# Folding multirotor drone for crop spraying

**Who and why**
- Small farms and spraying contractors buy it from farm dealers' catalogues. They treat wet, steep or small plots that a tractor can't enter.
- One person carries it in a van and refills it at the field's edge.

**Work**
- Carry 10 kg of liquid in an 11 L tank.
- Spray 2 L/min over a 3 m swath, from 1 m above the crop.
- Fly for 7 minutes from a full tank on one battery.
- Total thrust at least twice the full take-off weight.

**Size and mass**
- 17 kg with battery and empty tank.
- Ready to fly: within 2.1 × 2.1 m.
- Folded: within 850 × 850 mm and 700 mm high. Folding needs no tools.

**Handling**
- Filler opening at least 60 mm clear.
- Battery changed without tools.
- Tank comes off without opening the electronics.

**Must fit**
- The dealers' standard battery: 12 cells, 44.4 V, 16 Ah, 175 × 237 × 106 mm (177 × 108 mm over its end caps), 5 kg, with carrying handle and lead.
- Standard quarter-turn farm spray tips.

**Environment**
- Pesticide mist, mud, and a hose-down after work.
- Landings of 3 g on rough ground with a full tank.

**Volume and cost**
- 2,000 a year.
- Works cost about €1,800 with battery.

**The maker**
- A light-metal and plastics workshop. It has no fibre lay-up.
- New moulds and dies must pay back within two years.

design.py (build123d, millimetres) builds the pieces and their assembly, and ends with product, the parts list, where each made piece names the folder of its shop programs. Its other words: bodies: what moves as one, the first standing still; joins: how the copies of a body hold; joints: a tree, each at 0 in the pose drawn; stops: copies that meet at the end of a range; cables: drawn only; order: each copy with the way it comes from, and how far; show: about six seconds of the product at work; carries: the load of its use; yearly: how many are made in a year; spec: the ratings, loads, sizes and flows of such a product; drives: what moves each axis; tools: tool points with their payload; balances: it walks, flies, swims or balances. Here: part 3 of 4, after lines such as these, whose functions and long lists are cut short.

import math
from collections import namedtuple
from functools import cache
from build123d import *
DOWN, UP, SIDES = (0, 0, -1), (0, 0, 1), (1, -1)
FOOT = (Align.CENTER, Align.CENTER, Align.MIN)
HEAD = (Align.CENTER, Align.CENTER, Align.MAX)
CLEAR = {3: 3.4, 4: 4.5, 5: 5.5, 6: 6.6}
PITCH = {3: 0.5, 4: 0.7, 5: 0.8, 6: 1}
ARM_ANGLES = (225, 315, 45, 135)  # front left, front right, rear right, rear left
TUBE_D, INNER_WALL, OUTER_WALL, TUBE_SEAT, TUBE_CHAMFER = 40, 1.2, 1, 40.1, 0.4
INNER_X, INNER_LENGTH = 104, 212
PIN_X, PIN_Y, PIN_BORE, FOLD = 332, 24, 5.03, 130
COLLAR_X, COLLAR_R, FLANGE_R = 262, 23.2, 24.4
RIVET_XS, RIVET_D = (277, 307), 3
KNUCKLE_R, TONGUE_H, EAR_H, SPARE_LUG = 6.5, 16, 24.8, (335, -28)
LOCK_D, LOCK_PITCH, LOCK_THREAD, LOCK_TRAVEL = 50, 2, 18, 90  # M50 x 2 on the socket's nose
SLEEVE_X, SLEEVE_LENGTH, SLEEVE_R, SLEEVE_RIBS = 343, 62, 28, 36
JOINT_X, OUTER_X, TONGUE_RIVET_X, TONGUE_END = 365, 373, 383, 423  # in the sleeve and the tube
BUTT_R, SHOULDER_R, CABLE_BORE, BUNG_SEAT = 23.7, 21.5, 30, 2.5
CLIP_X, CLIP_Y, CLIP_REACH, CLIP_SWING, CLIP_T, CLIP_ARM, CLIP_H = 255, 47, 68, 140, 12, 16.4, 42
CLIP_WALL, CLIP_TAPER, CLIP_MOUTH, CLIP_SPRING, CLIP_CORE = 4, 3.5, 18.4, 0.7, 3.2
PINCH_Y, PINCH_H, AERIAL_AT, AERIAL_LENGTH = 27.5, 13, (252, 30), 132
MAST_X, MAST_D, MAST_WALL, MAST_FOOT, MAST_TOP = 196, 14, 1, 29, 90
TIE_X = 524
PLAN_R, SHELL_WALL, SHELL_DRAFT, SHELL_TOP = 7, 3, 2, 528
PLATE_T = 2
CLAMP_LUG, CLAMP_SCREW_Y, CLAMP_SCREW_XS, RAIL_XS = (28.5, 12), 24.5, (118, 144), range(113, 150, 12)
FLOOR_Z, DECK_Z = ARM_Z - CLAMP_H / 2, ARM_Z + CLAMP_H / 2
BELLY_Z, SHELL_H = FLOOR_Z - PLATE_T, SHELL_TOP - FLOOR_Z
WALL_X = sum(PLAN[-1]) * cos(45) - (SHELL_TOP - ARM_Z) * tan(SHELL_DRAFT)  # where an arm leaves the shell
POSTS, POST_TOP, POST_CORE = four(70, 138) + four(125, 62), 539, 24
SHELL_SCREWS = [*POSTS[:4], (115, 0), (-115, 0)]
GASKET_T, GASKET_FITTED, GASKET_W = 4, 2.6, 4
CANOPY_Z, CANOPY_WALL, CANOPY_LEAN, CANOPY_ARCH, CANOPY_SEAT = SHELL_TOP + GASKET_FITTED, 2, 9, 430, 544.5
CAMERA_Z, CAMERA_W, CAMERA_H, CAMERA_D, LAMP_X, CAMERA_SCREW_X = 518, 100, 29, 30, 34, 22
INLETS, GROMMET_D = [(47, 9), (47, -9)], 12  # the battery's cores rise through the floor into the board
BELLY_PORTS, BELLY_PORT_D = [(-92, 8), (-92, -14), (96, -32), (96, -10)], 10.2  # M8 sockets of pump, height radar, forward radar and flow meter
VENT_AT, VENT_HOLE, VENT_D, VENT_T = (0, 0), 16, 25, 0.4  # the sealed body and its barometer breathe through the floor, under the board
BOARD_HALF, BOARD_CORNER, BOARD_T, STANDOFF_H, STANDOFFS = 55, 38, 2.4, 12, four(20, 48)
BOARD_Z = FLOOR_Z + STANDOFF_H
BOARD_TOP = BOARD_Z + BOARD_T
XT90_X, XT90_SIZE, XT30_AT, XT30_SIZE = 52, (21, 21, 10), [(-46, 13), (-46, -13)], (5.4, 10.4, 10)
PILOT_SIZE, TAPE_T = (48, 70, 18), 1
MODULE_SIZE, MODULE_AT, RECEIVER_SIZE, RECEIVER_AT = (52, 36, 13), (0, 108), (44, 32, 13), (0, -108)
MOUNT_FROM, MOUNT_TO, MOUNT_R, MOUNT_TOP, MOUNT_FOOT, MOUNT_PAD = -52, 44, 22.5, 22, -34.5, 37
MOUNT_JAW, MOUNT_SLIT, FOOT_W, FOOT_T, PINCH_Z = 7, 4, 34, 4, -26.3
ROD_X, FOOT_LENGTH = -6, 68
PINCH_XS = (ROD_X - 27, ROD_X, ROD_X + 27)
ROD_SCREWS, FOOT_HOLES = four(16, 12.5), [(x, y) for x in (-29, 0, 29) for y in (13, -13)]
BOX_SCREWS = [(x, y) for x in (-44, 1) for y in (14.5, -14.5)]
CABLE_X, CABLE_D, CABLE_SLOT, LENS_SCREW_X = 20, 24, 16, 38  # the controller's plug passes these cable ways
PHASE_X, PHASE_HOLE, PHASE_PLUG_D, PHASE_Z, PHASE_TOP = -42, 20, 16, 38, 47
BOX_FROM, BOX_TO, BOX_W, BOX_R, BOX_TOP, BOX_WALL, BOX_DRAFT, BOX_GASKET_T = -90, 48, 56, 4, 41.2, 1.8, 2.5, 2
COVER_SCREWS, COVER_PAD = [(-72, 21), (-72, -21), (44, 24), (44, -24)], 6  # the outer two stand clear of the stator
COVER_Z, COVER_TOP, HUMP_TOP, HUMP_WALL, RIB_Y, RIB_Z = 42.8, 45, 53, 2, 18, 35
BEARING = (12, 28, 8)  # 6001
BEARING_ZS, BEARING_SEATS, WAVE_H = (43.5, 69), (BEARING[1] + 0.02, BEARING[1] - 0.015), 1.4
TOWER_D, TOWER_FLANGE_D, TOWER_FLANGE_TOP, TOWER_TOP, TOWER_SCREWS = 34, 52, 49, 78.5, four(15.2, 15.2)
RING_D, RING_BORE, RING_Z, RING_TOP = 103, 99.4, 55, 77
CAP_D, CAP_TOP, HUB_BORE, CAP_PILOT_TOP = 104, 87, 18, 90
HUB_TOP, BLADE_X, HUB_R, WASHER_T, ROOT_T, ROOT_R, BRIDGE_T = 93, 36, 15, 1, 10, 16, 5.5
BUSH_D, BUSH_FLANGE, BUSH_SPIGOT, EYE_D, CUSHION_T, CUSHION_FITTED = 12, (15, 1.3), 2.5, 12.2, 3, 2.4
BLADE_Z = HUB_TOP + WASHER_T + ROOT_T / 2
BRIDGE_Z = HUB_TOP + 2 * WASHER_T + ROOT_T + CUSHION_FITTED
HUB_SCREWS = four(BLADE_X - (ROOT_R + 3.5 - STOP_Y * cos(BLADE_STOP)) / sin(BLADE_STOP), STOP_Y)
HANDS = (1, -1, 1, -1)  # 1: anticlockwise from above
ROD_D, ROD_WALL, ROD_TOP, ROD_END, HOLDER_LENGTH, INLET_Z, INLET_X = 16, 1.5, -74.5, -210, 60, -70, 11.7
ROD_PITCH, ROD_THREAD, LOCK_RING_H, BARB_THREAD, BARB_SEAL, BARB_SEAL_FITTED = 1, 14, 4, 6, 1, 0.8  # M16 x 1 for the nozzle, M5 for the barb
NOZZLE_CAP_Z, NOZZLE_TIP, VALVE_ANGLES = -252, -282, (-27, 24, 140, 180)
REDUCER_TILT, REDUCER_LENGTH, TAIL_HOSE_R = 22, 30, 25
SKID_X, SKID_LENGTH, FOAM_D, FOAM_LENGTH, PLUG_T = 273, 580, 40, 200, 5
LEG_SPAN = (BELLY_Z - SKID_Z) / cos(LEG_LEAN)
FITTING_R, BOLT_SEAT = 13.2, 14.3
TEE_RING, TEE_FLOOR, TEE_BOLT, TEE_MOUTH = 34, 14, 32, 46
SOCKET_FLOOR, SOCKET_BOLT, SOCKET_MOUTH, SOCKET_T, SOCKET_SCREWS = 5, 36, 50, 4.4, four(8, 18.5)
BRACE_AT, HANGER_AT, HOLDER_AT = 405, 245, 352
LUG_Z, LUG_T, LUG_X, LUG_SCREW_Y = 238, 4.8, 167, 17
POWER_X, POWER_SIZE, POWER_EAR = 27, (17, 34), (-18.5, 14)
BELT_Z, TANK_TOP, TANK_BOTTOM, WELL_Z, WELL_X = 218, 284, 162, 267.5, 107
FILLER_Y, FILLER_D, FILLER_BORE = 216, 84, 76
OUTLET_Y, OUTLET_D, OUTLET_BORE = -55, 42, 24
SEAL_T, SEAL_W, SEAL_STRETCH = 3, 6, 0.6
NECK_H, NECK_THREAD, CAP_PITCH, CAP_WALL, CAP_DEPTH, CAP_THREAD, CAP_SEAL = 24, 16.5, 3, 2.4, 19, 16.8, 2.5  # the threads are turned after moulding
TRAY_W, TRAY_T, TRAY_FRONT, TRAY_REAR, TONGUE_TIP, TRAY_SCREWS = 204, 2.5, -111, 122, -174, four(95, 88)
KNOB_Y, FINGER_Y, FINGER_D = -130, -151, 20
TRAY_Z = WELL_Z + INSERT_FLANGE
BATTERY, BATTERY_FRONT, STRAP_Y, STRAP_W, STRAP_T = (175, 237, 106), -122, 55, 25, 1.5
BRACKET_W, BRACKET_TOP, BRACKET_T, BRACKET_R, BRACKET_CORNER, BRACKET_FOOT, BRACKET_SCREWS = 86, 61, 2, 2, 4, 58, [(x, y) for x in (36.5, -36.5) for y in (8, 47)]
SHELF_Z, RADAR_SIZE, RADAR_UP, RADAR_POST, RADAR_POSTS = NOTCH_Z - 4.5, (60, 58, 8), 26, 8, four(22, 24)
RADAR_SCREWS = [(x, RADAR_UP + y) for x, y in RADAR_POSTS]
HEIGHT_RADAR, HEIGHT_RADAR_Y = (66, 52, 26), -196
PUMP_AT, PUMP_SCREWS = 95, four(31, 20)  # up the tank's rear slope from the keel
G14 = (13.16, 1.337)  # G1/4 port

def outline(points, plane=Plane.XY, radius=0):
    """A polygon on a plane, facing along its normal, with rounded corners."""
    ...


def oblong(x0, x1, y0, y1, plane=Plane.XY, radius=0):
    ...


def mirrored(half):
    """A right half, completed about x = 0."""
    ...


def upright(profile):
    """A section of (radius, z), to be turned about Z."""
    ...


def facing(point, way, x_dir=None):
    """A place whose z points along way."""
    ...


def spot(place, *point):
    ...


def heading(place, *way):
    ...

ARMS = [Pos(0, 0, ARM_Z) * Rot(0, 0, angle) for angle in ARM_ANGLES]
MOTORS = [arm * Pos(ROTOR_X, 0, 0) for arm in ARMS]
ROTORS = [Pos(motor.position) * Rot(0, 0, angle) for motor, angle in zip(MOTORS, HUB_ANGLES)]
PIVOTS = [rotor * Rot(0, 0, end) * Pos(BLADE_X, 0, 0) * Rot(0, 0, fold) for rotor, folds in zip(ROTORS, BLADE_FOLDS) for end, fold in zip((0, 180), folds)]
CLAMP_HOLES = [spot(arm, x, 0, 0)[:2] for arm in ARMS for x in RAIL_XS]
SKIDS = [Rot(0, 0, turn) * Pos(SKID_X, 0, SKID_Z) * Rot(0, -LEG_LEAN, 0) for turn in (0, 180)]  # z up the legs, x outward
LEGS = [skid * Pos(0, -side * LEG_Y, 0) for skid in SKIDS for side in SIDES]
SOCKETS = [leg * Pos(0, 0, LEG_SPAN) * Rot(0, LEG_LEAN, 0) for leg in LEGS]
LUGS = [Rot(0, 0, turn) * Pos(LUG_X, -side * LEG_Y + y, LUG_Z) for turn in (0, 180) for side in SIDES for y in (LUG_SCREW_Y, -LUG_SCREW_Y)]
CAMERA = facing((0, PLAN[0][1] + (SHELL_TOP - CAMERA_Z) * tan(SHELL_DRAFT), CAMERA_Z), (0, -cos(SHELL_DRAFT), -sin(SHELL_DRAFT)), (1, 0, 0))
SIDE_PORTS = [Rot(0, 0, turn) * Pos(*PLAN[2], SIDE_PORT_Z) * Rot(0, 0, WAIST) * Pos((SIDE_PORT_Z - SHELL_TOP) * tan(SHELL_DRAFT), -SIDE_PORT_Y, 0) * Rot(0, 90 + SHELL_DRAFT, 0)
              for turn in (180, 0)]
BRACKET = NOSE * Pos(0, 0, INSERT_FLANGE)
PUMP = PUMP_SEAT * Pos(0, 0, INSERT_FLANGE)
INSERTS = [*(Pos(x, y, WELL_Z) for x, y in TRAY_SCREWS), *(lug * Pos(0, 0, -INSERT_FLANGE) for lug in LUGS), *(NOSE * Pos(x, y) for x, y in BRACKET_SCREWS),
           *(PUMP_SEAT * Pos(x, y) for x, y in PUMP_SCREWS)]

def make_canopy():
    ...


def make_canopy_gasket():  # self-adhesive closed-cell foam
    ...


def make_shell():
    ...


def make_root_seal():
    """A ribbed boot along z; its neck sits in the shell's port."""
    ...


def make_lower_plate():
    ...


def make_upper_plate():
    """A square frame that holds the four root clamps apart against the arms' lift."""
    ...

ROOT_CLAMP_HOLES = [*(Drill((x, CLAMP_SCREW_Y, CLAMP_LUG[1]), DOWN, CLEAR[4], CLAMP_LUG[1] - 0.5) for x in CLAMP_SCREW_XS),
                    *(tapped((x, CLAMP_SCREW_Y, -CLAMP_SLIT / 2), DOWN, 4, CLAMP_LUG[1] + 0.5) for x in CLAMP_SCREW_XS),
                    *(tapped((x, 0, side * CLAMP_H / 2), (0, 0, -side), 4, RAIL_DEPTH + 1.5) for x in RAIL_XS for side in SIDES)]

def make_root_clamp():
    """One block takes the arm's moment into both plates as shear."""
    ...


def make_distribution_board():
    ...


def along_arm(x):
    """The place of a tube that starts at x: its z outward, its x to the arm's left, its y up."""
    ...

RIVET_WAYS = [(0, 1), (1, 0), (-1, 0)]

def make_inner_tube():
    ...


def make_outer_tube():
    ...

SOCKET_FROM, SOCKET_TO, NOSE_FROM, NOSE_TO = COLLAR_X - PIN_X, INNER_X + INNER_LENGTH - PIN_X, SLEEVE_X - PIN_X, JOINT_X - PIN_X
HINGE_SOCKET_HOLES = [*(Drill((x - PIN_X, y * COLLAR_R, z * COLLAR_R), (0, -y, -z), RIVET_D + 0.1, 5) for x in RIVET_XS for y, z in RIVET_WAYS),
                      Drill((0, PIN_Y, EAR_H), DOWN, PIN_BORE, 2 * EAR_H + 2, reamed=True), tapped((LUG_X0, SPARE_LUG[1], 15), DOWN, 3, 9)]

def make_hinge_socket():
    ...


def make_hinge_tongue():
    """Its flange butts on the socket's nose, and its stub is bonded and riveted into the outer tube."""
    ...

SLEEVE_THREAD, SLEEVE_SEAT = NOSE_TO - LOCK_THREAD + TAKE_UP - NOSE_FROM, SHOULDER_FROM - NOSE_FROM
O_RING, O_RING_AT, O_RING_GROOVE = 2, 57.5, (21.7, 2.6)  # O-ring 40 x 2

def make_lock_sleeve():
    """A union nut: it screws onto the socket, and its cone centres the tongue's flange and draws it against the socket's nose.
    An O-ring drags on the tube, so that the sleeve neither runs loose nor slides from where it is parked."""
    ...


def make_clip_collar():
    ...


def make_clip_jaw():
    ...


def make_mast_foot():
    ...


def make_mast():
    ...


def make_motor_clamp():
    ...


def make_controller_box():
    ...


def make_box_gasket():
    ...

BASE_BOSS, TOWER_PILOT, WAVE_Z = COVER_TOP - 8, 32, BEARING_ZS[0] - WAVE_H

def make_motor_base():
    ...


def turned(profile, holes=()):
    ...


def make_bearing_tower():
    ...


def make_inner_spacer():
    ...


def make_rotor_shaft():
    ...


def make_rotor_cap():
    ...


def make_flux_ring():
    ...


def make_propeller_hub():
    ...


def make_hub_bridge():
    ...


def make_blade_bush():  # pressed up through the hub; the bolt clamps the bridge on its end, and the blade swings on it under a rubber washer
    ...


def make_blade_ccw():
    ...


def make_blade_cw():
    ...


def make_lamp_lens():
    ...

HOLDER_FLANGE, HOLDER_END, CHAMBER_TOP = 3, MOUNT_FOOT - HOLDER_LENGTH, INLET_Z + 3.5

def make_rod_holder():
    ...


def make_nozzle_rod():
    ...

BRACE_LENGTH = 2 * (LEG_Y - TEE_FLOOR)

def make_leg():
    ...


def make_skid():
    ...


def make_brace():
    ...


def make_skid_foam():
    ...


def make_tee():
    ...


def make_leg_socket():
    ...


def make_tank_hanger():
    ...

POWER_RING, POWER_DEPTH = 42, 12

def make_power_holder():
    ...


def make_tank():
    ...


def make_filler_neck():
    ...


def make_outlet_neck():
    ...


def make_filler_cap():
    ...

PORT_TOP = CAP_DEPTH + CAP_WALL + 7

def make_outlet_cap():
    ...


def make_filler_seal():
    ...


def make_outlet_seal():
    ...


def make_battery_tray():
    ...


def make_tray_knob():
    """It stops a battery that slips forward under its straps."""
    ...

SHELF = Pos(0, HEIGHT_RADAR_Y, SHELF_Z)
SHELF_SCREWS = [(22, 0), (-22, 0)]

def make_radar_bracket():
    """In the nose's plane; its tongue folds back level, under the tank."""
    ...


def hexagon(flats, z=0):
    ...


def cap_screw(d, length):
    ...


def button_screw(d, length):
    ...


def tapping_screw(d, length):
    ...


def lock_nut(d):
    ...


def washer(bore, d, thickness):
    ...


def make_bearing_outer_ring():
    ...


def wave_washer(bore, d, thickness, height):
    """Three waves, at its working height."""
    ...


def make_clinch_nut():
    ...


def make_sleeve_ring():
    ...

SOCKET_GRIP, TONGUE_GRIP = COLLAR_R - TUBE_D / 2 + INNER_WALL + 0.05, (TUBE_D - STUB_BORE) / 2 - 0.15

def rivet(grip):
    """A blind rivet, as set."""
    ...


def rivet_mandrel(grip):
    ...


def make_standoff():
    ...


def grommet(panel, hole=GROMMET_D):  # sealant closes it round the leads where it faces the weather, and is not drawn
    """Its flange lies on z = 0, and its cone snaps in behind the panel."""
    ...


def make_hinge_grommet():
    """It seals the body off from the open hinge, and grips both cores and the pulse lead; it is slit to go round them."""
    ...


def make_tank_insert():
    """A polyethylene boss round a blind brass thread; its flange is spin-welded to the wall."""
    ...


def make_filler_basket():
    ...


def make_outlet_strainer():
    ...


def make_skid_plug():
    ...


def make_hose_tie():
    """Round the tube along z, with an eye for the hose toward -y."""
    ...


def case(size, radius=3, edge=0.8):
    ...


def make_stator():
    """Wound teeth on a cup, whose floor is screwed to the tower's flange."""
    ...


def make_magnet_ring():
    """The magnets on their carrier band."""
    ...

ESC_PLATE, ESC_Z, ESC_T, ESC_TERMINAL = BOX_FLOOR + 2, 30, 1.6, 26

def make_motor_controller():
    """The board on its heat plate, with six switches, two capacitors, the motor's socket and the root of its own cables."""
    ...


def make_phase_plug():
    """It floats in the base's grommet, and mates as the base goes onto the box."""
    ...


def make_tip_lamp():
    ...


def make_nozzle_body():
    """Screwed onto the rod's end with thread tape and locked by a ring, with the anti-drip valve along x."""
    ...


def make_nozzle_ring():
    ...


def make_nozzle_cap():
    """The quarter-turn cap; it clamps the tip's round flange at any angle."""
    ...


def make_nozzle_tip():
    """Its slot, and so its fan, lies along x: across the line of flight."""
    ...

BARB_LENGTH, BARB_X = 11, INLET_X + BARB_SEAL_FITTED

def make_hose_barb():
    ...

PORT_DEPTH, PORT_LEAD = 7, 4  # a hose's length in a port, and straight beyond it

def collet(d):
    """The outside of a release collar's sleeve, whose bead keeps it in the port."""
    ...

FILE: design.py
def push_fitting(ports):
    """The body of a push-in fitting: each port is (way, reach, the hose's diameter)."""
    knot = max(d for _, _, d in ports) + 4.4
    with BuildPart() as part:
        extrude(oblong(-knot / 2, knot / 2, -knot / 2, knot / 2, radius=4), knot / 2, both=True)
        for way, reach, d in ports:
            revolve(facing((0, 0, 0), way) * upright([(0, 4), (d / 2 + 1.3, 4), (d / 2 + 1.5, reach - 10), (d / 2 + 3.3, reach - 8), (d / 2 + 3.3, reach), (0, reach)]),
                    Axis((0, 0, 0), way))
        Box(knot - 5, knot - 5, knot - 5, mode=Mode.SUBTRACT)
        for way, reach, d in ports:
            revolve(facing((0, 0, 0), way) * upright([(0, 2), (d / 2 - 1, 2), (d / 2 - 1, reach - PORT_DEPTH), (d / 2, reach - PORT_DEPTH), *((r, reach + z) for r, z in collet(d)),
                                                      (0, reach)]), Axis((0, 0, 0), way), mode=Mode.SUBTRACT)
    return part.part


def collars(place, ports, d):
    return [place * facing(Vector(way) * reach, way) for way, reach, size in ports if size == d]


def mouth(place, port, body="frame", out=1):
    """Where a hose leaves (1) or enters (-1) a port."""
    way, reach, _ = port
    return [body, spot(place, *(Vector(way) * (reach - 2))), heading(place, *(Vector(way) * out))]


@cache
def push_collar(d):
    return turned([*collet(d), (d / 2 + 1, 1), (d / 2 + 3.3, 1), (d / 2 + 3, 2.8), (d / 2, 2.8)])


REDUCER_PORTS = [((-1, 0, 0), REDUCER_LENGTH / 2, 8), ((1, 0, 0), REDUCER_LENGTH / 2, 6)]
SPLITTER_PORTS = [(DOWN, 20, 8), ((0, -1, 0), 20, 8), ((0, 1, 0), 20, 8)]
MAIN_TEE_PORTS = [((0, 1, 0), 24, 12), ((1, 0, 0), 22, 8), ((-1, 0, 0), 22, 8)]
ELBOW_PORTS, ELBOW_H = [((1, 0, 0), 27, 12)], 17.5
VALVE_STEM_R, LEVER_Z, LEVER_T = 3, 11, 5


@cache
def make_reducer():
    return push_fitting(REDUCER_PORTS)


@cache
def make_side_tee():
    return push_fitting(SPLITTER_PORTS)


@cache
def make_main_tee():
    return push_fitting(MAIN_TEE_PORTS)


@cache
def make_outlet_elbow():
    """Its origin is on the hose's axis; the G1/4 stud points to -z, and the stem of its hand valve to +z."""
    with BuildPart() as part:
        add(push_fitting(ELBOW_PORTS))
        revolve(upright([(0, -3), (7, -3), (7, -ELBOW_H), (G14[0] / 2, -ELBOW_H), (G14[0] / 2, -ELBOW_H - 7), (0, -ELBOW_H - 7)]), Axis.Z)
        extrude(hexagon(16, -ELBOW_H), 5.5)
        Cylinder(4, ELBOW_H + 7, align=HEAD, mode=Mode.SUBTRACT)
        with Locations((0, 0, 7)):
            Cylinder(VALVE_STEM_R, LEVER_Z + LEVER_T - 7, align=FOOT)
    return part.part


@cache
def make_valve_lever():
    """Along the hose, as drawn, it leaves the valve open; across the hose, it shuts it."""
    with BuildPart() as part:
        extrude(oblong(-7, 36, -5, 5, Plane.XY.offset(LEVER_Z), 4), LEVER_T)
        with Locations((0, 0, LEVER_Z)):
            Cylinder(VALVE_STEM_R - 0.01, LEVER_T, align=FOOT, mode=Mode.SUBTRACT)
    return part.part


METER_REACH, SPIGOT_D, SPIGOT_BORE, SPIGOT_GRIP = 32, 8.4, 6, 12


@cache
def ear_clamp(d, band):
    """A band round a hose along z, with its ear pinched."""
    with BuildPart() as part:
        with BuildSketch():
            Circle(d / 2 + 0.6)
            with Locations((0, d / 2 + 1.5)):
                Rectangle(band - 2, 3)
            Circle(d / 2 - 0.02, mode=Mode.SUBTRACT)
        extrude(amount=band / 2, both=True)
    return part.part


@cache
def make_flow_meter():
    with BuildPart() as part:
        revolve(upright([(0, -11), (17, -11), (19, -9), (19, 9), (17, 11), (0, 11)]), Axis.Z)
        Cylinder(SPIGOT_D / 2, 2 * METER_REACH, rotation=(90, 0, 0))
        Cylinder(SPIGOT_BORE / 2, 2 * METER_REACH, rotation=(90, 0, 0), mode=Mode.SUBTRACT)
    return part.part


PUMP_AXIS, PUMP_PORT_Y, PUMP_PORT_X, PUMP_ROTOR = 27, -44, 38, (16, 56)


@cache
def make_pump():
    """Foot on z = 0, head toward -y, the motor's can toward +y."""
    axis = Axis((0, 0, PUMP_AXIS), (0, 1, 0))
    with BuildPart() as part:
        extrude(oblong(-38, 38, -28, 28, radius=5), 3)
        extrude(oblong(-22, 22, -56, 8, Plane.XY.offset(3), 6), 49)
        extrude(oblong(-16, 16, -62, -50, Plane.XY.offset(10), 3), 34)
        revolve(outline([(0, 8), (24.5, 8), (24.5, 58), (22, 61), (0, 61)], Plane.XY.offset(PUMP_AXIS)), axis)
        with Locations((0, PUMP_PORT_Y, PUMP_AXIS)):
            Cylinder(SPIGOT_D / 2, 2 * PUMP_PORT_X, rotation=(0, 90, 0))
            Cylinder(SPIGOT_BORE / 2, 2 * PUMP_PORT_X, rotation=(0, 90, 0), mode=Mode.SUBTRACT)
        revolve(outline([(0, -20), (4.03, -20), (4.03, PUMP_ROTOR[0] - 0.05), (22.5, PUMP_ROTOR[0] - 0.05), (22.5, PUMP_ROTOR[1] + 0.05), (4.03, PUMP_ROTOR[1] + 0.05), (4.03, 61),
                         (0, 61)], Plane.XY.offset(PUMP_AXIS)), axis, mode=Mode.SUBTRACT)
        with Locations(*PUMP_SCREWS):
            Cylinder(CLEAR[4] / 2, 6, mode=Mode.SUBTRACT)
    return part.part


@cache
def make_pump_rotor():
    return turned([(0, -19), (4, -19), (4, PUMP_ROTOR[0]), (21.5, PUMP_ROTOR[0]), (21.5, PUMP_ROTOR[1]), (4, PUMP_ROTOR[1]), (4, 60.5), (0, 60.5)])


@cache
def make_camera():
    """Back on z = 0: a lens between two lamps."""
    with BuildPart() as part:
        with BuildSketch():
            SlotOverall(CAMERA_W, CAMERA_H)
        extrude(amount=CAMERA_D)
        fillet(part.edges().group_by(Axis.Z)[-1], 3)
        extrude(outline(mirrored([(27, 10), (25, CAMERA_H / 2 + 1), (22, CAMERA_H / 2 + 5)]), Plane.XY.offset(1.5)), CAMERA_D - 7)
        with Locations((0, 0, CAMERA_D)):
            Cone(9, 8, 2.5, align=FOOT)
            Cone(3, 6, 2.5, align=FOOT, mode=Mode.SUBTRACT)
        with Locations(*((side * LAMP_X, 0, CAMERA_D) for side in SIDES)):
            Cylinder(8, 4, align=HEAD, mode=Mode.SUBTRACT)
        with Locations(*((side * CAMERA_SCREW_X, 0) for side in SIDES)):
            Cylinder(1.5, 7, align=FOOT, mode=Mode.SUBTRACT)
    return part.part


@cache
def make_camera_lamp():
    return turned([(0, -4), (8, -4), (8, 0), (6, 1.2), (3, 1.9), (0, 2)])


@cache
def make_satellite_antenna():
    return turned([(0, -12), (MAST_D / 2 - MAST_WALL - 0.03, -12), (MAST_D / 2 - MAST_WALL - 0.03, 0), (26, 0), (32, 3), (32, 7), (29, 10.5), (22, 12), (22, 11.4), (21, 11.4),
                   (21, 12.2), (0, 13)])


@cache
def make_rod_aerial():
    return turned([(1.5, 0), (5, 0), (5, -18), (4.2, -22), (4.2, 2 - AERIAL_LENGTH), (2.5, -AERIAL_LENGTH), (0, -AERIAL_LENGTH), (0, -10), (1.5, -10)])


def radar(size, screws, post=0):
    """Its back on z = 0, with tapped holes in it, or in posts behind it."""
    with BuildPart() as part:
        add(case(size, 4, 1.2))
        extrude(oblong(3.5 - size[0] / 2, size[0] / 2 - 3.5, 3.5 - size[1] / 2, size[1] / 2 - 3.5, Plane.XY.offset(size[2] - RADOME_T), 2), RADOME_T, mode=Mode.SUBTRACT)
        with Locations(*((x, y, -post) for x, y in screws)):
            if post:
                Cylinder(3, post, align=FOOT)
            Cylinder(1.5, 7, align=FOOT, mode=Mode.SUBTRACT)
    return part.part


RADOME_T = 1.5


@cache
def make_forward_radar():
    return radar(RADAR_SIZE, RADAR_POSTS, RADAR_POST)


@cache
def make_radome():
    return case((RADAR_SIZE[0] - 7, RADAR_SIZE[1] - 7, RADOME_T), 2, 0.3)


@cache
def make_height_radar():
    return radar(HEIGHT_RADAR, SHELF_SCREWS)


BATTERY_Z, BUMPER, HANDLE_Z, LEAD_AT = TRAY_Z + TRAY_T, 4, 60, (78, -12, 79)
BOOT, BOOT_LENGTH = facing(LEAD_AT, (1, -0.4, 0.1), (0.4, 1, 0)), 48


@cache
def make_battery():
    """Front on y = 0, bottom on z = 0: screwed end caps with corner bumpers and louvres, a gauge and a button."""
    w, length, h = BATTERY
    with BuildPart() as part:
        extrude(oblong(-w / 2, w / 2, 0, h, Plane.XZ.offset(-BUMPER), 5), 2 * BUMPER - length)
        for y in (0, length - 22):
            for side in SIDES:
                extrude(oblong(side * (w / 2 - 30), side * (w / 2 + 1), 0, h + 2, Plane.XZ.offset(-y), 6), -22)
        for side in SIDES:
            extrude(oblong(side * 66, side * 80, 24, HANDLE_Z - 16, Plane.XZ), -2, mode=Mode.SUBTRACT)
            for z in range(HANDLE_Z - 12, HANDLE_Z + 16, 6):
                extrude(oblong(side * 59, side * 67, z, z + 3, Plane.XZ), -2, mode=Mode.SUBTRACT)
            with Locations(*(facing((side * (w / 2 - 8), 0, z), (0, 1, 0)) for z in (9, h - 7))):
                Cylinder(3.2, 3, align=FOOT, mode=Mode.SUBTRACT)
                with Locations((0, 0, 3)):
                    Cone(2, 2.7, 1.6, align=HEAD)
        for y in (22, length - 23):
            extrude(oblong(-w / 2, w / 2, h - 1, h, Plane.XZ.offset(-y)), -1, mode=Mode.SUBTRACT)
        extrude(outline(mirrored([(8, h - 6), (13, h)]), Plane.XZ.offset(-BUMPER)), -5, mode=Mode.SUBTRACT)
        extrude(outline(mirrored([(0, 76), (8, 76), (12, 71), (38, 71), (38, 97), (12, 97), (8, 92), (0, 92)]), Plane.XZ.offset(-BUMPER)), 1.2)
        with Locations(*(facing((x, BUMPER - 1.2, 84), (0, -1, 0)) for x in (-4, 6, 16, 26))):
            Cylinder(1.5, 2, mode=Mode.SUBTRACT)
        with Locations(facing((-22, BUMPER - 1.2, 84), (0, -1, 0))):
            Cylinder(7.5, 1.5, align=FOOT)
        add([make_battery_handle(), make_battery_boot()], mode=Mode.SUBTRACT)
    return part.part


@cache
def make_battery_boot():
    """The lead leaves the case through an elbow and a corrugated sleeve."""
    x, _, z = LEAD_AT
    ribs = [point for at in range(9, BOOT_LENGTH, 3) for point in ((8.4, at), (9.6, at + 0.5), (9.6, at + 1.5), (8.4, at + 2))]
    with BuildPart() as part:
        extrude(oblong(x - 10, x + 10, z - 10, z + 10, Plane.XZ, 4), 24)
        for half, y in ((5, 0), (7, 2)):  # its square neck and head lie in the case
            extrude(oblong(x - half, x + half, z - half, z + half, Plane.XZ.offset(-y)), -2)
        revolve(BOOT * upright([(0, 0), (8.4, 0), *ribs, (8.4, BOOT_LENGTH), (0, BOOT_LENGTH)]), Axis(BOOT.position, heading(BOOT, *UP)))
    return part.part

@cache
def make_battery_handle():
    with BuildPart() as part:
        with BuildSketch(Plane.XY.offset(HANDLE_Z - 14)):
            with BuildLine():
                ThreePointArc((-76, 0), (0, -40), (76, 0))
                Line((76, 0), (71, 0))
                ThreePointArc((71, 0), (0, -37), (-71, 0))
                Line((-71, 0), (-76, 0))
            make_face()
            for side in SIDES:  # its headed ends lie in the case
                add([oblong(side * 71, side * 76, 0, 4), oblong(side * 68, side * 79, 4, 8)])
        extrude(amount=22)
    return part.part


@cache
def make_battery_strap():
    """Drawn round the battery and the tray."""
    x, top = BATTERY[0] / 2, TRAY_T + BATTERY[2]
    with BuildPart() as part:
        extrude(oblong(-x - STRAP_T, x + STRAP_T, -STRAP_T, top + STRAP_T, Plane.XZ, STRAP_T + 2), STRAP_W / 2, both=True)
        extrude(oblong(-x, x, 0, top, Plane.XZ, 2), STRAP_W / 2, both=True, mode=Mode.SUBTRACT)
    return part.part


POWER_PLUG, PLUG_GRIP = 30, 0.03


@cache
def make_power_socket():
    """Along y in its frame, mouth toward -y."""
    w, h = POWER_SIZE
    with BuildPart() as part:
        extrude(oblong(-w / 2, w / 2, -h / 2, h / 2, Plane.XZ, 2), POWER_DEPTH, both=True)
        extrude(oblong(-w / 2 - 1.5, w / 2 + 1.5, -h / 2 - 1.5, h / 2 + 1.5, Plane.XZ.offset(POWER_DEPTH), 3), 4)
        extrude(outline(keyed(w - 4, h - 4), Plane.XZ.offset(POWER_DEPTH + 4)), -12, mode=Mode.SUBTRACT)
    return part.part


def keyed(w, h):
    """A plug's section: two corners are cut off, so that it enters one way round only."""
    return mirrored([(w / 2, -h / 2), (w / 2, h / 2 - w / 4), (w / 4, h / 2)])


@cache
def make_power_plug():
    w, h = POWER_SIZE
    with BuildPart() as part:
        extrude(outline(keyed(w - 4 + PLUG_GRIP, h - 4 + PLUG_GRIP), Plane.XZ), -11.5)
        extrude(oblong(-w / 2, w / 2, -h / 2, h / 2, Plane.XZ, 4), POWER_PLUG)
    return part.part


def socket(w, h, depth):
    """A keyed socket, mouth toward +z."""
    with BuildPart() as part:
        extrude(oblong(-w / 2, w / 2, -h / 2, h / 2), depth)
        extrude(outline(keyed(w - 1.6, h - 1.6), Plane.XY.offset(depth)), -depth / 2, mode=Mode.SUBTRACT)
    return part.part


def plug(w, h, depth):
    with BuildPart() as part:
        extrude(outline(keyed(w, h)), depth * 0.75)
        extrude(outline(keyed(w - 1.6 + PLUG_GRIP, h - 1.6 + PLUG_GRIP)), 0.3 - depth / 2)
    return part.part


@cache
def make_motor_socket():
    return socket(XT90_SIZE[2], XT90_SIZE[1], XT90_SIZE[0])


@cache
def make_motor_plug():
    return plug(XT90_SIZE[2], XT90_SIZE[1], XT90_SIZE[0])


@cache
def make_small_socket():
    return socket(*XT30_SIZE)


@cache
def make_small_plug():
    return plug(*XT30_SIZE)


M8_FLANGE, M8_TAIL, M8_THREAD, M8_PLUG = 3, 12, 6.5, 36.5


@cache
def make_panel_socket():
    """An M8 socket, with its flange on z = 0."""
    return turned([(0, -M8_TAIL), (5, -M8_TAIL), (5, 0), (6.5, 0), (6.5, M8_FLANGE), (4, M8_FLANGE), (4, M8_FLANGE - M8_THREAD - 0.5), (0, M8_FLANGE - M8_THREAD - 0.5)])


@cache
def make_panel_nut():
    with BuildPart() as part:
        extrude(hexagon(12), 2.5)
        Hole(5)
    return part.part


@cache
def make_panel_plug():
    return turned([(0, -M8_THREAD), (4, -M8_THREAD), (4, 0), (5, 0), (5, 4.5), (6.25, 4.5), (6.25, M8_PLUG - 10), (5.4, M8_PLUG - 10), (5.4, M8_PLUG), (0, M8_PLUG)])


@cache
def make_flight_controller():
    """With a row of keyed sockets at each end, and the pump's at its left side."""
    with BuildPart() as part:
        add(case(PILOT_SIZE, 4, 1.5))
        with Locations(*((x, side * PILOT_SIZE[1] / 2, PILOT_SIZE[2] / 2) for x in (-14, -7, 0, 7, 14) for side in SIDES)):
            Box(5, 2, 8, mode=Mode.SUBTRACT)
        with Locations((-PILOT_SIZE[0] / 2, 0, PILOT_SIZE[2] / 2)):
            Box(2, 5, 8, mode=Mode.SUBTRACT)
    return part.part


@cache
def make_power_module():
    return case(MODULE_SIZE)


@cache
def make_receiver():
    return case(RECEIVER_SIZE)


@cache
def make_vent():
    """A membrane with a ring of adhesive: it passes air, and keeps spray out."""
    with BuildPart() as part:
        Cylinder(VENT_D / 2, VENT_T, align=FOOT)
    return part.part


@cache
def make_foam_pad():
    with BuildPart() as part:
        Box(40, 30, TAPE_T, align=FOOT)
    return part.part


# ---------------------------------------------------------------- where things sit
UNDER = Rot(180, 0, 0)  # turns a screw or nut to point the other way
HINGES, EAR_SEAT = [arm * Pos(PIN_X, 0, 0) for arm in ARMS], EAR_H - 0.2
RIVETS = [arm * facing((x, y * COLLAR_R, z * COLLAR_R), (0, y, z)) for arm in ARMS for x in RIVET_XS for y, z in RIVET_WAYS]
TONGUE_RIVETS = [arm * facing((TONGUE_RIVET_X, y * TUBE_D / 2, z * TUBE_D / 2), (0, y, z)) for arm in ARMS for y, z in RIVET_WAYS]
PANEL_SOCKETS = [Pos(x, y, BELLY_Z) * UNDER for x, y in BELLY_PORTS]
CLIPS = [arm * Pos(CLIP_X, 0, 0) for arm in ARMS]
MAST = ARMS[3] * Pos(MAST_X, 0, 0)
AERIALS = [ARMS[k] * Pos(*AERIAL_AT, 0) for k in (1, 3)]
LENSES = [motor * along_arm(MOUNT_TO) for motor in MOTORS]
RODS = [motor * Pos(ROD_X, 0, 0) for motor in MOTORS]
NOZZLES = [rod * Rot(0, 0, angle) for rod, angle in zip(RODS, VALVE_ANGLES)]
BARB = facing((-BARB_X, 0, INLET_Z), (-1, 0, 0))
REDUCER = Pos(-BARB_X - BARB_LENGTH, 0, INLET_Z + TAIL_HOSE_R) * Rot(0, REDUCER_TILT, 0) * Pos(-REDUCER_LENGTH / 2 - PORT_LEAD, 0, -TAIL_HOSE_R)
REDUCERS = [rod * REDUCER for rod in RODS]
XT90S = [Rot(0, 0, angle) * facing((XT90_X, 0, BOARD_TOP + XT90_SIZE[2] / 2), (1, 0, 0), DOWN) for angle in ARM_ANGLES]
XT30S = [Pos(x, y, BOARD_TOP) for x, y in XT30_AT]
PADS = [Pos(0, 0, BOARD_TOP), Pos(*MODULE_AT, FLOOR_Z), Pos(*RECEIVER_AT, FLOOR_Z)]
SKID_TEES = [leg * facing((0, 0, 0), (0, 1, 0), UP) for leg in LEGS]
BRACE_TEES = [leg * Pos(0, 0, BRACE_AT) * Rot(0, 0, 90 * side) for leg, side in zip(LEGS, SIDES * 2)]
HANGERS = [leg * Pos(0, 0, HANGER_AT) for leg in LEGS]
LEG_TOPS = [leg * Pos(0, 0, LEG_SPAN) for leg in LEGS]
HOLDER = LEGS[0] * Pos(0, 0, HOLDER_AT)
POWER = HOLDER * Pos(POWER_X, 0, 0)
GEAR_BOLTS = [*(top * Pos(0, 0, -SOCKET_BOLT) for top in LEG_TOPS), *HANGERS, *(tee * Pos(x, 0, 0) for tee in BRACE_TEES + SKID_TEES for x in (0, TEE_BOLT))]
SKID_ENDS = [skid * facing((0, side * SKID_LENGTH / 2, 0), (0, side, 0)) for skid in SKIDS for side in SIDES]
PINCHES = [*(clip * Pos(0, -PINCH_Y, 0) for clip in CLIPS), MAST * facing((0, 0, -PINCH_Y), (0, 1, 0)),
           *(HOLDER * facing((POWER_EAR[0], 0, side * POWER_EAR[1]), (0, -1, 0)) for side in SIDES)]
NECKS = [Pos(0, FILLER_Y, TANK_TOP), Pos(0, OUTLET_Y, TANK_BOTTOM) * UNDER]
FILLER, OUTLET = (place * Pos(0, 0, NECK_H + CAP_SEAL - CAP_DEPTH) for place in NECKS)
ELBOW = OUTLET * Pos(0, 0, PORT_TOP + ELBOW_H) * Rot(0, 0, -20)
METER = Pos(96, 30, 132) * Rot(8, 0, 0)
MAIN_TEE = Pos(-82, -12, 146)
SIDE_TEES = [Pos(side * 207, 0, 268) for side in SIDES]
RADAR = BRACKET * Pos(0, RADAR_UP, BRACKET_T + RADAR_POST)
PACK = Pos(0, BATTERY_FRONT, BATTERY_Z)


def toward(place, y):
    return place * facing((0, y, 0), (0, math.copysign(1, y), 0))


def in_port(place, port):
    way, reach, _ = port
    return place * facing(Vector(way) * (reach - PORT_DEPTH), way), PORT_DEPTH + PORT_LEAD


def on_spigot(place, tip, way):
    return place * facing(Vector(tip) - Vector(way) * SPIGOT_GRIP, way), SPIGOT_GRIP + 1


def hose(d, bore, first, last, *between):
    """Each end is a place, whose z points along the hose, and the length that is straight there."""
    (start, lead), (end, tail) = first, last
    with BuildPart() as part:
        with BuildLine():
            Line(start.position, spot(start, 0, 0, lead))
            Spline(spot(start, 0, 0, lead), *between, spot(end, 0, 0, tail), tangents=[heading(start, *UP), heading(end, *DOWN)])
            Line(spot(end, 0, 0, tail), end.position)
        with BuildSketch(Plane(start)):
            Circle(d / 2)
            Circle(bore / 2, mode=Mode.SUBTRACT)
        sweep()
    return part.part


SPIGOTS = [*(on_spigot(METER, (0, side * METER_REACH, 0), (0, side, 0)) for side in (-1, 1)),
           *(on_spigot(PUMP, (side * PUMP_PORT_X, PUMP_PORT_Y, PUMP_AXIS), (side, 0, 0)) for side in (-1, 1))]


def make_suction_hose():
    return hose(12, 8, in_port(ELBOW, ELBOW_PORTS[0]), SPIGOTS[0])


def make_meter_hose():
    return hose(12, 8, SPIGOTS[1], SPIGOTS[2])


def make_pressure_hose():
    return hose(12, 8, SPIGOTS[3], in_port(MAIN_TEE, MAIN_TEE_PORTS[0]), (-80, 70, 156))


def make_right_hose():
    return hose(8, 6, in_port(MAIN_TEE, MAIN_TEE_PORTS[1]), in_port(SIDE_TEES[0], SPLITTER_PORTS[0]), (30, -12, 148), (120, -11, 154), (192, -4, 188))


def make_left_hose():
    return hose(8, 6, in_port(MAIN_TEE, MAIN_TEE_PORTS[2]), in_port(SIDE_TEES[1], SPLITTER_PORTS[0]), (-190, -4, 184))


@cache
def make_tail_hose():
    return hose(6, 4, in_port(REDUCER, REDUCER_PORTS[1]), (BARB * Pos(0, 0, 3), BARB_LENGTH - 3))


if __name__ == "__main__":
    assembly = Compound(children=[
        Pos(0, 0, BELLY_Z) * make_lower_plate(),  # Lower plate-1
        Pos(0, 0, DECK_Z) * make_upper_plate(),  # Upper plate-1
        Pos() * make_shell(),  # Shell-1
        Pos(0, 0, (SHELL_TOP + CANOPY_Z - GASKET_T) / 2) * make_canopy_gasket(),  # Canopy gasket-1
        Pos() * make_canopy(),  # Canopy-1
        *[Pos(x, y, CANOPY_SEAT) * tapping_screw(2.9, 16) for x, y in POSTS],  # Canopy screw
        *[Pos(x, y, BELLY_Z) * UNDER * tapping_screw(3.9, 13) for x, y in SHELL_SCREWS],  # Shell screw
        *[arm * along_arm(WALL_X) * make_root_seal() for arm in ARMS],  # Root seal
        *[arm * make_root_clamp() for arm in ARMS],  # Root clamp
        *[Pos(x, y, BELLY_Z) * UNDER * button_screw(4, 10) for k, (x, y) in enumerate(CLAMP_HOLES) if k % len(RAIL_XS)],  # Lower plate screw
        *[Pos(x, y, BELLY_Z) * UNDER * button_screw(4, 14) for x, y in CLAMP_HOLES[::len(RAIL_XS)]],  # Locating screw
        *[Pos(x, y, DECK_Z + PLATE_T) * button_screw(4, 10) for x, y in CLAMP_HOLES],  # Upper plate screw
        *[arm * Pos(x, CLAMP_SCREW_Y, CLAMP_LUG[1]) * cap_screw(4, 25) for arm in ARMS for x in CLAMP_SCREW_XS],  # Root clamp screw
        *[Pos(x, y, FLOOR_Z) * grommet(PLATE_T) for x, y in INLETS],  # Grommet
        PANEL_SOCKETS[0] * make_panel_socket(),  # Pump socket-1
        PANEL_SOCKETS[0] * Pos(0, 0, M8_FLANGE) * make_panel_plug(),  # Pump plug-1
        *[place * make_panel_socket() for place in PANEL_SOCKETS[1:3]],  # Sensor socket
        *[place * Pos(0, 0, M8_FLANGE) * make_panel_plug() for place in PANEL_SOCKETS[1:3]],  # Sensor plug
        PANEL_SOCKETS[3] * make_panel_socket(),  # Meter socket-1
        PANEL_SOCKETS[3] * Pos(0, 0, M8_FLANGE) * make_panel_plug(),  # Meter plug-1
        *[Pos(x, y, FLOOR_Z) * make_panel_nut() for x, y in BELLY_PORTS],  # Panel nut
        Pos(*VENT_AT, FLOOR_Z) * make_vent(),  # Vent-1
        *[port * grommet(SHELL_WALL) for port in SIDE_PORTS],  # Side grommet
        *[Pos(x, y, FLOOR_Z) * make_standoff() for x, y in STANDOFFS],  # Standoff
        *[Pos(x, y, BELLY_Z) * UNDER * button_screw(3, 8) for x, y in STANDOFFS],  # Standoff screw
        Pos(0, 0, BOARD_Z) * make_distribution_board(),  # Distribution board-1
        *[Pos(x, y, BOARD_TOP) * button_screw(3, 6) for x, y in STANDOFFS],  # Board screw
        *[place * make_motor_socket() for place in XT90S],  # Motor socket
        *[place * Pos(0, 0, XT90_SIZE[0]) * make_motor_plug() for place in XT90S],  # Motor plug
        *[place * make_small_socket() for place in XT30S],  # Small socket
        *[place * Pos(0, 0, XT30_SIZE[2]) * make_small_plug() for place in XT30S],  # Small plug
        *[pad * make_foam_pad() for pad in PADS],  # Foam pad
        PADS[0] * Pos(0, 0, TAPE_T) * make_flight_controller(),  # Flight controller-1
        PADS[1] * Pos(0, 0, TAPE_T) * make_power_module(),  # Power module-1
        PADS[2] * Pos(0, 0, TAPE_T) * make_receiver(),  # Receiver-1
        CAMERA * make_camera(),  # Camera-1
        *[CAMERA * Pos(side * LAMP_X, 0, CAMERA_D) * make_camera_lamp() for side in SIDES],  # Camera lamp
        *[CAMERA * Pos(side * CAMERA_SCREW_X, 0, -SHELL_WALL) * UNDER * button_screw(3, 8) for side in SIDES],  # Camera screw
        *[arm * along_arm(INNER_X) * make_inner_tube() for arm in ARMS],  # Inner tube
        *[hinge * make_hinge_socket() for hinge in HINGES],  # Hinge socket
        *[place * rivet(SOCKET_GRIP) for place in RIVETS],  # Rivet
        *[place * rivet_mandrel(SOCKET_GRIP) for place in RIVETS],  # Rivet mandrel
        *[arm * Pos(*SPARE_LUG, 15) * button_screw(3, 8) for arm in ARMS],  # Lug screw
        *[hinge * make_hinge_tongue() for hinge in HINGES],  # Hinge tongue
        *[place * rivet(TONGUE_GRIP) for place in TONGUE_RIVETS],  # Tongue rivet
        *[place * rivet_mandrel(TONGUE_GRIP) for place in TONGUE_RIVETS],  # Tongue rivet mandrel
        *[hinge * along_arm(SOCKET_TO + BUNG_SEAT) * Rot(0, 0, 180 * k) * make_hinge_grommet() for k, hinge in enumerate(HINGES)],  # Hinge grommet
        *[hinge * Pos(0, PIN_Y, z) * washer(5.3, 10, 1) for hinge in HINGES for z in (EAR_SEAT, -EAR_SEAT - 1)],  # Hinge washer
        *[hinge * Pos(0, PIN_Y, -EAR_SEAT - 1) * UNDER * cap_screw(5, 60) for hinge in HINGES],  # Hinge bolt
        *[hinge * Pos(0, PIN_Y, EAR_SEAT + 1) * lock_nut(5) for hinge in HINGES],  # Hinge nut
        *[arm * along_arm(SLEEVE_X) * make_lock_sleeve() for arm in ARMS],  # Lock sleeve
        *[arm * along_arm(SLEEVE_X + O_RING_AT) * make_sleeve_ring() for arm in ARMS],  # Sleeve ring
        *[arm * along_arm(OUTER_X) * make_outer_tube() for arm in ARMS],  # Outer tube
        *[arm * along_arm(TIE_X) * make_hose_tie() for arm in ARMS],  # Hose tie
        *[clip * make_clip_collar() for clip in CLIPS],  # Clip collar
        *[clip * Pos(0, CLIP_Y, 0) * make_clip_jaw() for clip in CLIPS],  # Clip jaw
        *[clip * Pos(0, CLIP_Y, CLIP_ARM / 2) * wave_washer(4.3, 9, 0.1, CLIP_SPRING) for clip in CLIPS],  # Clip washer
        *[clip * Pos(0, CLIP_Y, CLIP_H / 2) * cap_screw(4, 50) for clip in CLIPS],  # Clip bolt
        *[clip * Pos(0, CLIP_Y, -CLIP_H / 2) * UNDER * lock_nut(4) for clip in CLIPS],  # Clip nut
        *[place * Pos(0, 0, PINCH_H / 2) * button_screw(3, 20) for place in PINCHES],  # Pinch screw
        *[place * Pos(0, 0, -PINCH_H / 2) * UNDER * lock_nut(3) for place in PINCHES],  # Pinch nut
        MAST * make_mast_foot(),  # Mast foot-1
        MAST * Pos(0, 0, MAST_FOOT) * make_mast(),  # Mast-1
        MAST * Pos(0, 0, MAST_TOP) * make_satellite_antenna(),  # Satellite antenna-1
        *[place * Pos(0, 0, -CLIP_ARM / 2) * make_rod_aerial() for place in AERIALS],  # Rod aerial
        *[place * Pos(0, 0, CLIP_ARM / 2) * cap_screw(3, 25) for place in AERIALS],  # Aerial screw
        *[motor * make_motor_clamp() for motor in MOTORS],  # Motor clamp
        *[motor * facing((x, MOUNT_JAW, PINCH_Z), (0, 1, 0)) * cap_screw(3, 16) for motor in MOTORS for x in PINCH_XS],  # Motor clamp screw
        *[motor * make_controller_box() for motor in MOTORS],  # Controller box
        *[motor * Pos(x, y, ESC_PLATE) * button_screw(4, 10) for motor in MOTORS for x, y in BOX_SCREWS],  # Box screw
        *[motor * make_motor_controller() for motor in MOTORS],  # Motor controller
        *[motor * Pos(0, 0, (BOX_TOP + COVER_Z - BOX_GASKET_T) / 2) * make_box_gasket() for motor in MOTORS],  # Box gasket
        *[motor * make_motor_base() for motor in MOTORS],  # Motor base
        *[motor * Pos(PHASE_X, 0, COVER_TOP) * grommet(COVER_TOP - COVER_Z, PHASE_HOLE) for motor in MOTORS],  # Phase grommet
        *[motor * Pos(PHASE_X, 0, PHASE_Z) * make_phase_plug() for motor in MOTORS],  # Phase plug
        *[motor * Pos(x, y, COVER_TOP) * cap_screw(3, 10) for motor in MOTORS for x, y in COVER_SCREWS],  # Base screw
        *[motor * make_bearing_tower() for motor in MOTORS],  # Bearing tower
        *[motor * Pos(0, 0, z) * make_bearing_outer_ring() for motor in MOTORS for z in BEARING_ZS],  # Bearing outer ring
        *[rotor * Pos(0, 0, z) * washer(BEARING[0], 17.1, BEARING[2]) for rotor in ROTORS for z in BEARING_ZS],  # Bearing inner ring
        *[motor * Pos(0, 0, WAVE_Z) * wave_washer(23, 27.6, 0.3, WAVE_H) for motor in MOTORS],  # Wave spring washer
        *[rotor * Pos(0, 0, BEARING_ZS[0] + BEARING[2]) * make_inner_spacer() for rotor in ROTORS],  # Inner spacer
        *[rotor * make_rotor_shaft() for rotor in ROTORS],  # Rotor shaft
        *[motor * make_stator() for motor in MOTORS],  # Stator
        *[motor * Pos(x, y, TOWER_FLANGE_TOP + 3) * cap_screw(4, 16) for motor in MOTORS for x, y in TOWER_SCREWS],  # Stator screw
        *[rotor * make_rotor_cap() for rotor in ROTORS],  # Rotor cap
        *[rotor * Pos(0, 0, RING_Z) * make_flux_ring() for rotor in ROTORS],  # Flux ring
        *[rotor * make_magnet_ring() for rotor in ROTORS],  # Magnet ring
        *[rotor * Pos(0, 0, CAP_PILOT_TOP) * washer(5.3, 15, 1.2) for rotor in ROTORS],  # Shaft washer
        *[rotor * Pos(0, 0, CAP_PILOT_TOP + 1.2) * button_screw(5, 20) for rotor in ROTORS],  # Shaft screw
        *[rotor * make_propeller_hub() for rotor in ROTORS],  # Propeller hub
        *[rotor * Pos(x, y, HUB_TOP) * cap_screw(4, 12) for rotor in ROTORS for x, y in HUB_SCREWS],  # Hub screw
        *[pivot * make_blade_bush() for pivot in PIVOTS],  # Blade bush
        *[pivot * Pos(0, 0, z) * washer(12.4, 28, WASHER_T) for pivot in PIVOTS for z in (HUB_TOP, BLADE_Z + ROOT_T / 2)],  # Blade washer
        *[pivot * Pos(0, 0, BRIDGE_Z - (CUSHION_T + CUSHION_FITTED) / 2) * washer(12.4, 24, CUSHION_T) for pivot in PIVOTS],  # Rubber washer
        *[pivot * Pos(0, 0, BLADE_Z) * make_blade_ccw() for k, pivot in enumerate(PIVOTS) if HANDS[k // 2] > 0],  # Blade CCW
        *[pivot * Pos(0, 0, BLADE_Z) * make_blade_cw() for k, pivot in enumerate(PIVOTS) if HANDS[k // 2] < 0],  # Blade CW
        *[rotor * Pos(0, 0, BRIDGE_Z) * make_hub_bridge() for rotor in ROTORS],  # Hub bridge
        *[pivot * Pos(0, 0, BRIDGE_Z + BRIDGE_T) * button_screw(6, 12) for pivot in PIVOTS],  # Blade bolt
        *[lens * make_lamp_lens() for lens in LENSES],  # Lamp lens
        *[lens * make_tip_lamp() for lens in LENSES],  # Tip lamp
        *[toward(motor * Pos(LENS_SCREW_X, 0, 0), side * MOUNT_R) * button_screw(3, 8) for motor in MOTORS for side in SIDES],  # Lens screw
        *[rod * make_rod_holder() for rod in RODS],  # Rod holder
        *[rod * Pos(x, y, MOUNT_FOOT - HOLDER_FLANGE) * UNDER * cap_screw(3, 8) for rod in RODS for x, y in ROD_SCREWS],  # Holder screw
        *[rod * Pos(0, 0, ROD_END) * make_nozzle_rod() for rod in RODS],  # Nozzle rod
        *[rod * BARB * Pos(0, 0, -(BARB_SEAL + BARB_SEAL_FITTED) / 2) * washer(5, 8, BARB_SEAL) for rod in RODS],  # Barb seal
        *[rod * BARB * make_hose_barb() for rod in RODS],  # Hose barb
        *[nozzle * Pos(0, 0, ROD_END + ROD_THREAD) * make_nozzle_ring() for nozzle in NOZZLES],  # Nozzle ring
        *[nozzle * Pos(0, 0, ROD_END) * make_nozzle_body() for nozzle in NOZZLES],  # Nozzle body
        *[nozzle * Pos(0, 0, NOZZLE_CAP_Z) * make_nozzle_cap() for nozzle in NOZZLES],  # Nozzle cap
        *[Pos(spot(rod, 0, 0, NOZZLE_CAP_Z)) * make_nozzle_tip() for rod in RODS],  # Nozzle tip
        *[place * make_reducer() for place in REDUCERS],  # Reducer
        *[collar * push_collar(8) for place in REDUCERS for collar in collars(place, REDUCER_PORTS, 8)],  # Reducer inlet collar
        *[collar * push_collar(6) for place in REDUCERS for collar in collars(place, REDUCER_PORTS, 6)],  # Reducer outlet collar
        *[rod * make_tail_hose() for rod in RODS],  # Tail hose
        *[rod * BARB * Pos(0, 0, 6) * ear_clamp(6, 5) for rod in RODS],  # Tail clamp
        *[top * make_leg_socket() for top in LEG_TOPS],  # Leg socket
        *[place * Pos(x, y, -SOCKET_T) * UNDER * button_screw(4, 10) for place in SOCKETS for x, y in SOCKET_SCREWS],  # Socket screw
        *[place * Pos(x, y, PLATE_T) * make_clinch_nut() for place in SOCKETS for x, y in SOCKET_SCREWS],  # Socket nut
        *[leg * Pos(0, 0, TEE_FLOOR) * make_leg() for leg in LEGS],  # Leg
        *[tee * make_tee() for tee in BRACE_TEES + SKID_TEES],  # Tee
        *[skid * facing((0, -BRACE_LENGTH / 2, BRACE_AT), (0, 1, 0), (1, 0, 0)) * make_brace() for skid in SKIDS],  # Brace
        *[skid * facing((0, -SKID_LENGTH / 2, 0), (0, 1, 0), (1, 0, 0)) * make_skid() for skid in SKIDS],  # Skid
        *[end * Pos(0, 0, -FOAM_LENGTH) * make_skid_foam() for end in SKID_ENDS],  # Skid foam
        *[end * make_skid_plug() for end in SKID_ENDS],  # Skid plug
        *[hanger * make_tank_hanger() for hanger in HANGERS],  # Tank hanger
        *[toward(place, BOLT_SEAT) * button_screw(4, 35) for place in GEAR_BOLTS],  # Gear bolt
        *[toward(place, -BOLT_SEAT) * lock_nut(4) for place in GEAR_BOLTS],  # Gear nut
        HOLDER * make_power_holder(),  # Power holder-1
        POWER * make_power_socket(),  # Power socket-1
        POWER * Pos(0, -POWER_DEPTH - 4, 0) * make_power_plug(),  # Power plug-1
        Pos() * make_tank(),  # Tank-1
        *[place * make_tank_insert() for place in INSERTS],  # Tank insert
        *[lug * Pos(0, 0, LUG_T) * cap_screw(4, 12) for lug in LUGS],  # Hanger screw
        NECKS[0] * make_filler_neck(),  # Filler neck-1
        NECKS[0] * make_filler_basket(),  # Filler basket-1
        NECKS[0] * Pos(0, 0, NECK_H + (CAP_SEAL - SEAL_T) / 2) * make_filler_seal(),  # Filler seal-1
        FILLER * make_filler_cap(),  # Filler cap-1
        NECKS[1] * make_outlet_neck(),  # Outlet neck-1
        NECKS[1] * make_outlet_strainer(),  # Outlet strainer-1
        NECKS[1] * Pos(0, 0, NECK_H + (CAP_SEAL - SEAL_T) / 2) * make_outlet_seal(),  # Outlet seal-1
        OUTLET * make_outlet_cap(),  # Outlet cap-1
        ELBOW * make_outlet_elbow(),  # Outlet elbow-1
        *[collar * push_collar(12) for collar in collars(ELBOW, ELBOW_PORTS, 12)],  # Elbow collar
        ELBOW * make_valve_lever(),  # Valve lever-1
        METER * make_flow_meter(),  # Flow meter-1
        PUMP * make_pump(),  # Pump-1
        PUMP * facing((0, 0, PUMP_AXIS), (0, 1, 0)) * make_pump_rotor(),  # Pump rotor-1
        *[PUMP * Pos(x, y, 3) * cap_screw(4, 10) for x, y in PUMP_SCREWS],  # Pump screw

        MAIN_TEE * make_main_tee(),  # Main tee-1
        *[collar * push_collar(12) for collar in collars(MAIN_TEE, MAIN_TEE_PORTS, 12)],  # Main tee inlet collar
        *[collar * push_collar(8) for collar in collars(MAIN_TEE, MAIN_TEE_PORTS, 8)],  # Main tee outlet collar
        *[place * make_side_tee() for place in SIDE_TEES],  # Side tee
        *[collar * push_collar(8) for place in SIDE_TEES for collar in collars(place, SPLITTER_PORTS, 8)],  # Side tee collar
        Pos() * make_suction_hose(),  # Suction hose-1
        Pos() * make_meter_hose(),  # Meter hose-1
        Pos() * make_pressure_hose(),  # Pressure hose-1
        *[place * Pos(0, 0, SPIGOT_GRIP / 2) * ear_clamp(12, 7) for place, _ in SPIGOTS],  # Hose clamp
        Pos() * make_right_hose(),  # Right hose-1
        Pos() * make_left_hose(),  # Left hose-1
        BRACKET * make_radar_bracket(),  # Radar bracket-1
        *[BRACKET * Pos(x, y, BRACKET_T) * cap_screw(4, 10) for x, y in BRACKET_SCREWS],  # Bracket screw
        RADAR * make_forward_radar(),  # Forward radar-1
        RADAR * Pos(0, 0, RADAR_SIZE[2] - RADOME_T) * make_radome(),  # Radome-1
        SHELF * Pos(0, 0, -BRACKET_T) * UNDER * make_height_radar(),  # Height radar-1
        *[place * button_screw(3, 8) for place in [*(BRACKET * Pos(x, y) * UNDER for x, y in RADAR_SCREWS), *(SHELF * Pos(x, y) for x, y in SHELF_SCREWS)]],  # Radar screw
        Pos(0, 0, TRAY_Z) * make_battery_tray(),  # Battery tray-1
        *[Pos(x, y, BATTERY_Z) * button_screw(4, 10) for x, y in TRAY_SCREWS],  # Tray screw
        Pos(0, KNOB_Y, BATTERY_Z) * make_tray_knob(),  # Tray knob-1
        Pos(0, KNOB_Y, TRAY_Z) * UNDER * button_screw(4, 8),  # Knob screw-1
        PACK * make_battery(),  # Battery-1
        PACK * make_battery_handle(),  # Battery handle-1
        PACK * make_battery_boot(),  # Battery boot-1
        *[Pos(0, side * STRAP_Y, TRAY_Z) * make_battery_strap() for side in SIDES],  # Battery strap
    ])


# ---------------------------------------------------------------- the product
BLACK, WHITE, SILVER, CARBON = "#1b1c1f plastic", "#eceff0 plastic", "#d5d7da paint", "#232427 plastic"
NYLON, LAMINATE, ALLOY, DIE_CAST = "PA6-GF30", "phenolic laminate", "aluminium 6061-T6", "aluminium A380"


def made(folder, material, finish, *threads):
    return {"folder": folder, "material": material, "finish": finish, **({"threads": list(threads)} if threads else {})}


def unit(name, material, finish, grams, *threads):
    return {"bought": name, "material": material, "finish": finish, "grams": grams, **({"threads": list(threads)} if threads else {})}


def soft_hose(d, bore, grams):
    return unit(f"polyurethane hose {d} x {bore}, cut to length", "TPU", HOSE, grams) | {"tube": d}


def standard(name):
    return {"bought": name, "finish": "stainless steel"}


def thread(male, d, pitch, start, end):
    return {"male": male, "d": d, "pitch": pitch, "from": list(start), "to": list(end)}


def taps(holes):
    return [thread(False, h.tap, PITCH.get(h.tap, G14[1]), h.at, Vector(h.at) + Vector(h.along) * h.tap_depth) for h in holes if h.tap]


MOTOR = "frameless outrunner motor 9416, 100 rpm/V, 3 kW peak, potted"
PUMP_NAME = "brushless motor 48 V 60 W with diaphragm pump head, 5 L/min, 3.5 bar"
PACK_NAME = "lithium polymer battery 12S 44.4 V 16 Ah 25C, with protection board, thermistor and handle"
CAMERA_NAME, RADAR_NAME = "camera 12 V 4 W with two lamps", "obstacle radar 24 GHz 12 V 2 W"
NOZZLE_NAME = "spray nozzle with anti-drip valve, 100-mesh strainer, round-hole quarter-turn cap and 110-015 flat-fan tip"
REDUCER_NAME, ELBOW_NAME = "push-in straight union, 8 to 6 mm tube, 10 bar", "push-in elbow with quarter-turn hand valve, G1/4, 12 mm tube, 10 bar"
MAIN_TEE_NAME, SIDE_TEE_NAME = "push-in tee, 12 to 2 x 8 mm tube, 10 bar", "push-in tee, 8 mm tube, 10 bar"
RIVET_NAME, SHORT_RIVET_NAME = "blind rivet 3 x 8, dome, aluminium, grip 3.5 to 5", "aluminium blind rivet ISO 15977, 3 x 6, grip to 3.5"
M8_SOCKET_THREADS = [thread(True, 10, 0.75, (0, 0, 0), (0, 0, -M8_TAIL)), thread(False, 8, 1, (0, 0, M8_FLANGE), (0, 0, M8_FLANGE - M8_THREAD - 0.5))]
M8_PLUG_THREAD = thread(True, 8, 1, (0, 0, 0), (0, 0, -M8_THREAD))
HOSE, BLUE, YELLOW, ANODISED = "#d9d6bd plastic", "#1f3fc4 plastic", "#e8a912 plastic", "black anodised"
PIECES = {
    "Lower plate": made("lower_plate", ALLOY, ANODISED),
    "Upper plate": made("upper_plate", ALLOY, ANODISED),
    "Shell": made("shell", NYLON, BLACK),
    "Canopy": made("canopy", "ASA", "#f0181c plastic"),
    "Canopy gasket": made("canopy_gasket", "foam", "black rubber"),
    "Root seal": made("root_seal", "rubber EPDM", "black rubber"),
    "Root clamp": made("root_clamp", ALLOY, ANODISED, *taps(ROOT_CLAMP_HOLES)),
    "Distribution board": made("distribution_board", "FR4", "black plastic"),
    "Inner tube": made("inner_tube", ALLOY, ANODISED),
    "Outer tube": made("outer_tube", ALLOY, ANODISED),
    "Hinge socket": made("hinge_socket", DIE_CAST, "black paint", thread(True, LOCK_D, LOCK_PITCH, (NOSE_TO, 0, 0), (NOSE_TO - LOCK_THREAD, 0, 0)), *taps(HINGE_SOCKET_HOLES)),
    "Hinge tongue": made("hinge_tongue", DIE_CAST, "black paint"),
    "Lock sleeve": made("lock_sleeve", ALLOY, ANODISED, thread(False, LOCK_D, LOCK_PITCH, (0, 0, SLEEVE_THREAD), (0, 0, SLEEVE_SEAT))),
    "Clip collar": made("clip_collar", NYLON, BLACK),
    "Clip jaw": made("clip_jaw", NYLON, BLACK),
    "Mast foot": made("mast_foot", NYLON, BLACK),
    "Mast": made("mast", ALLOY, ANODISED),
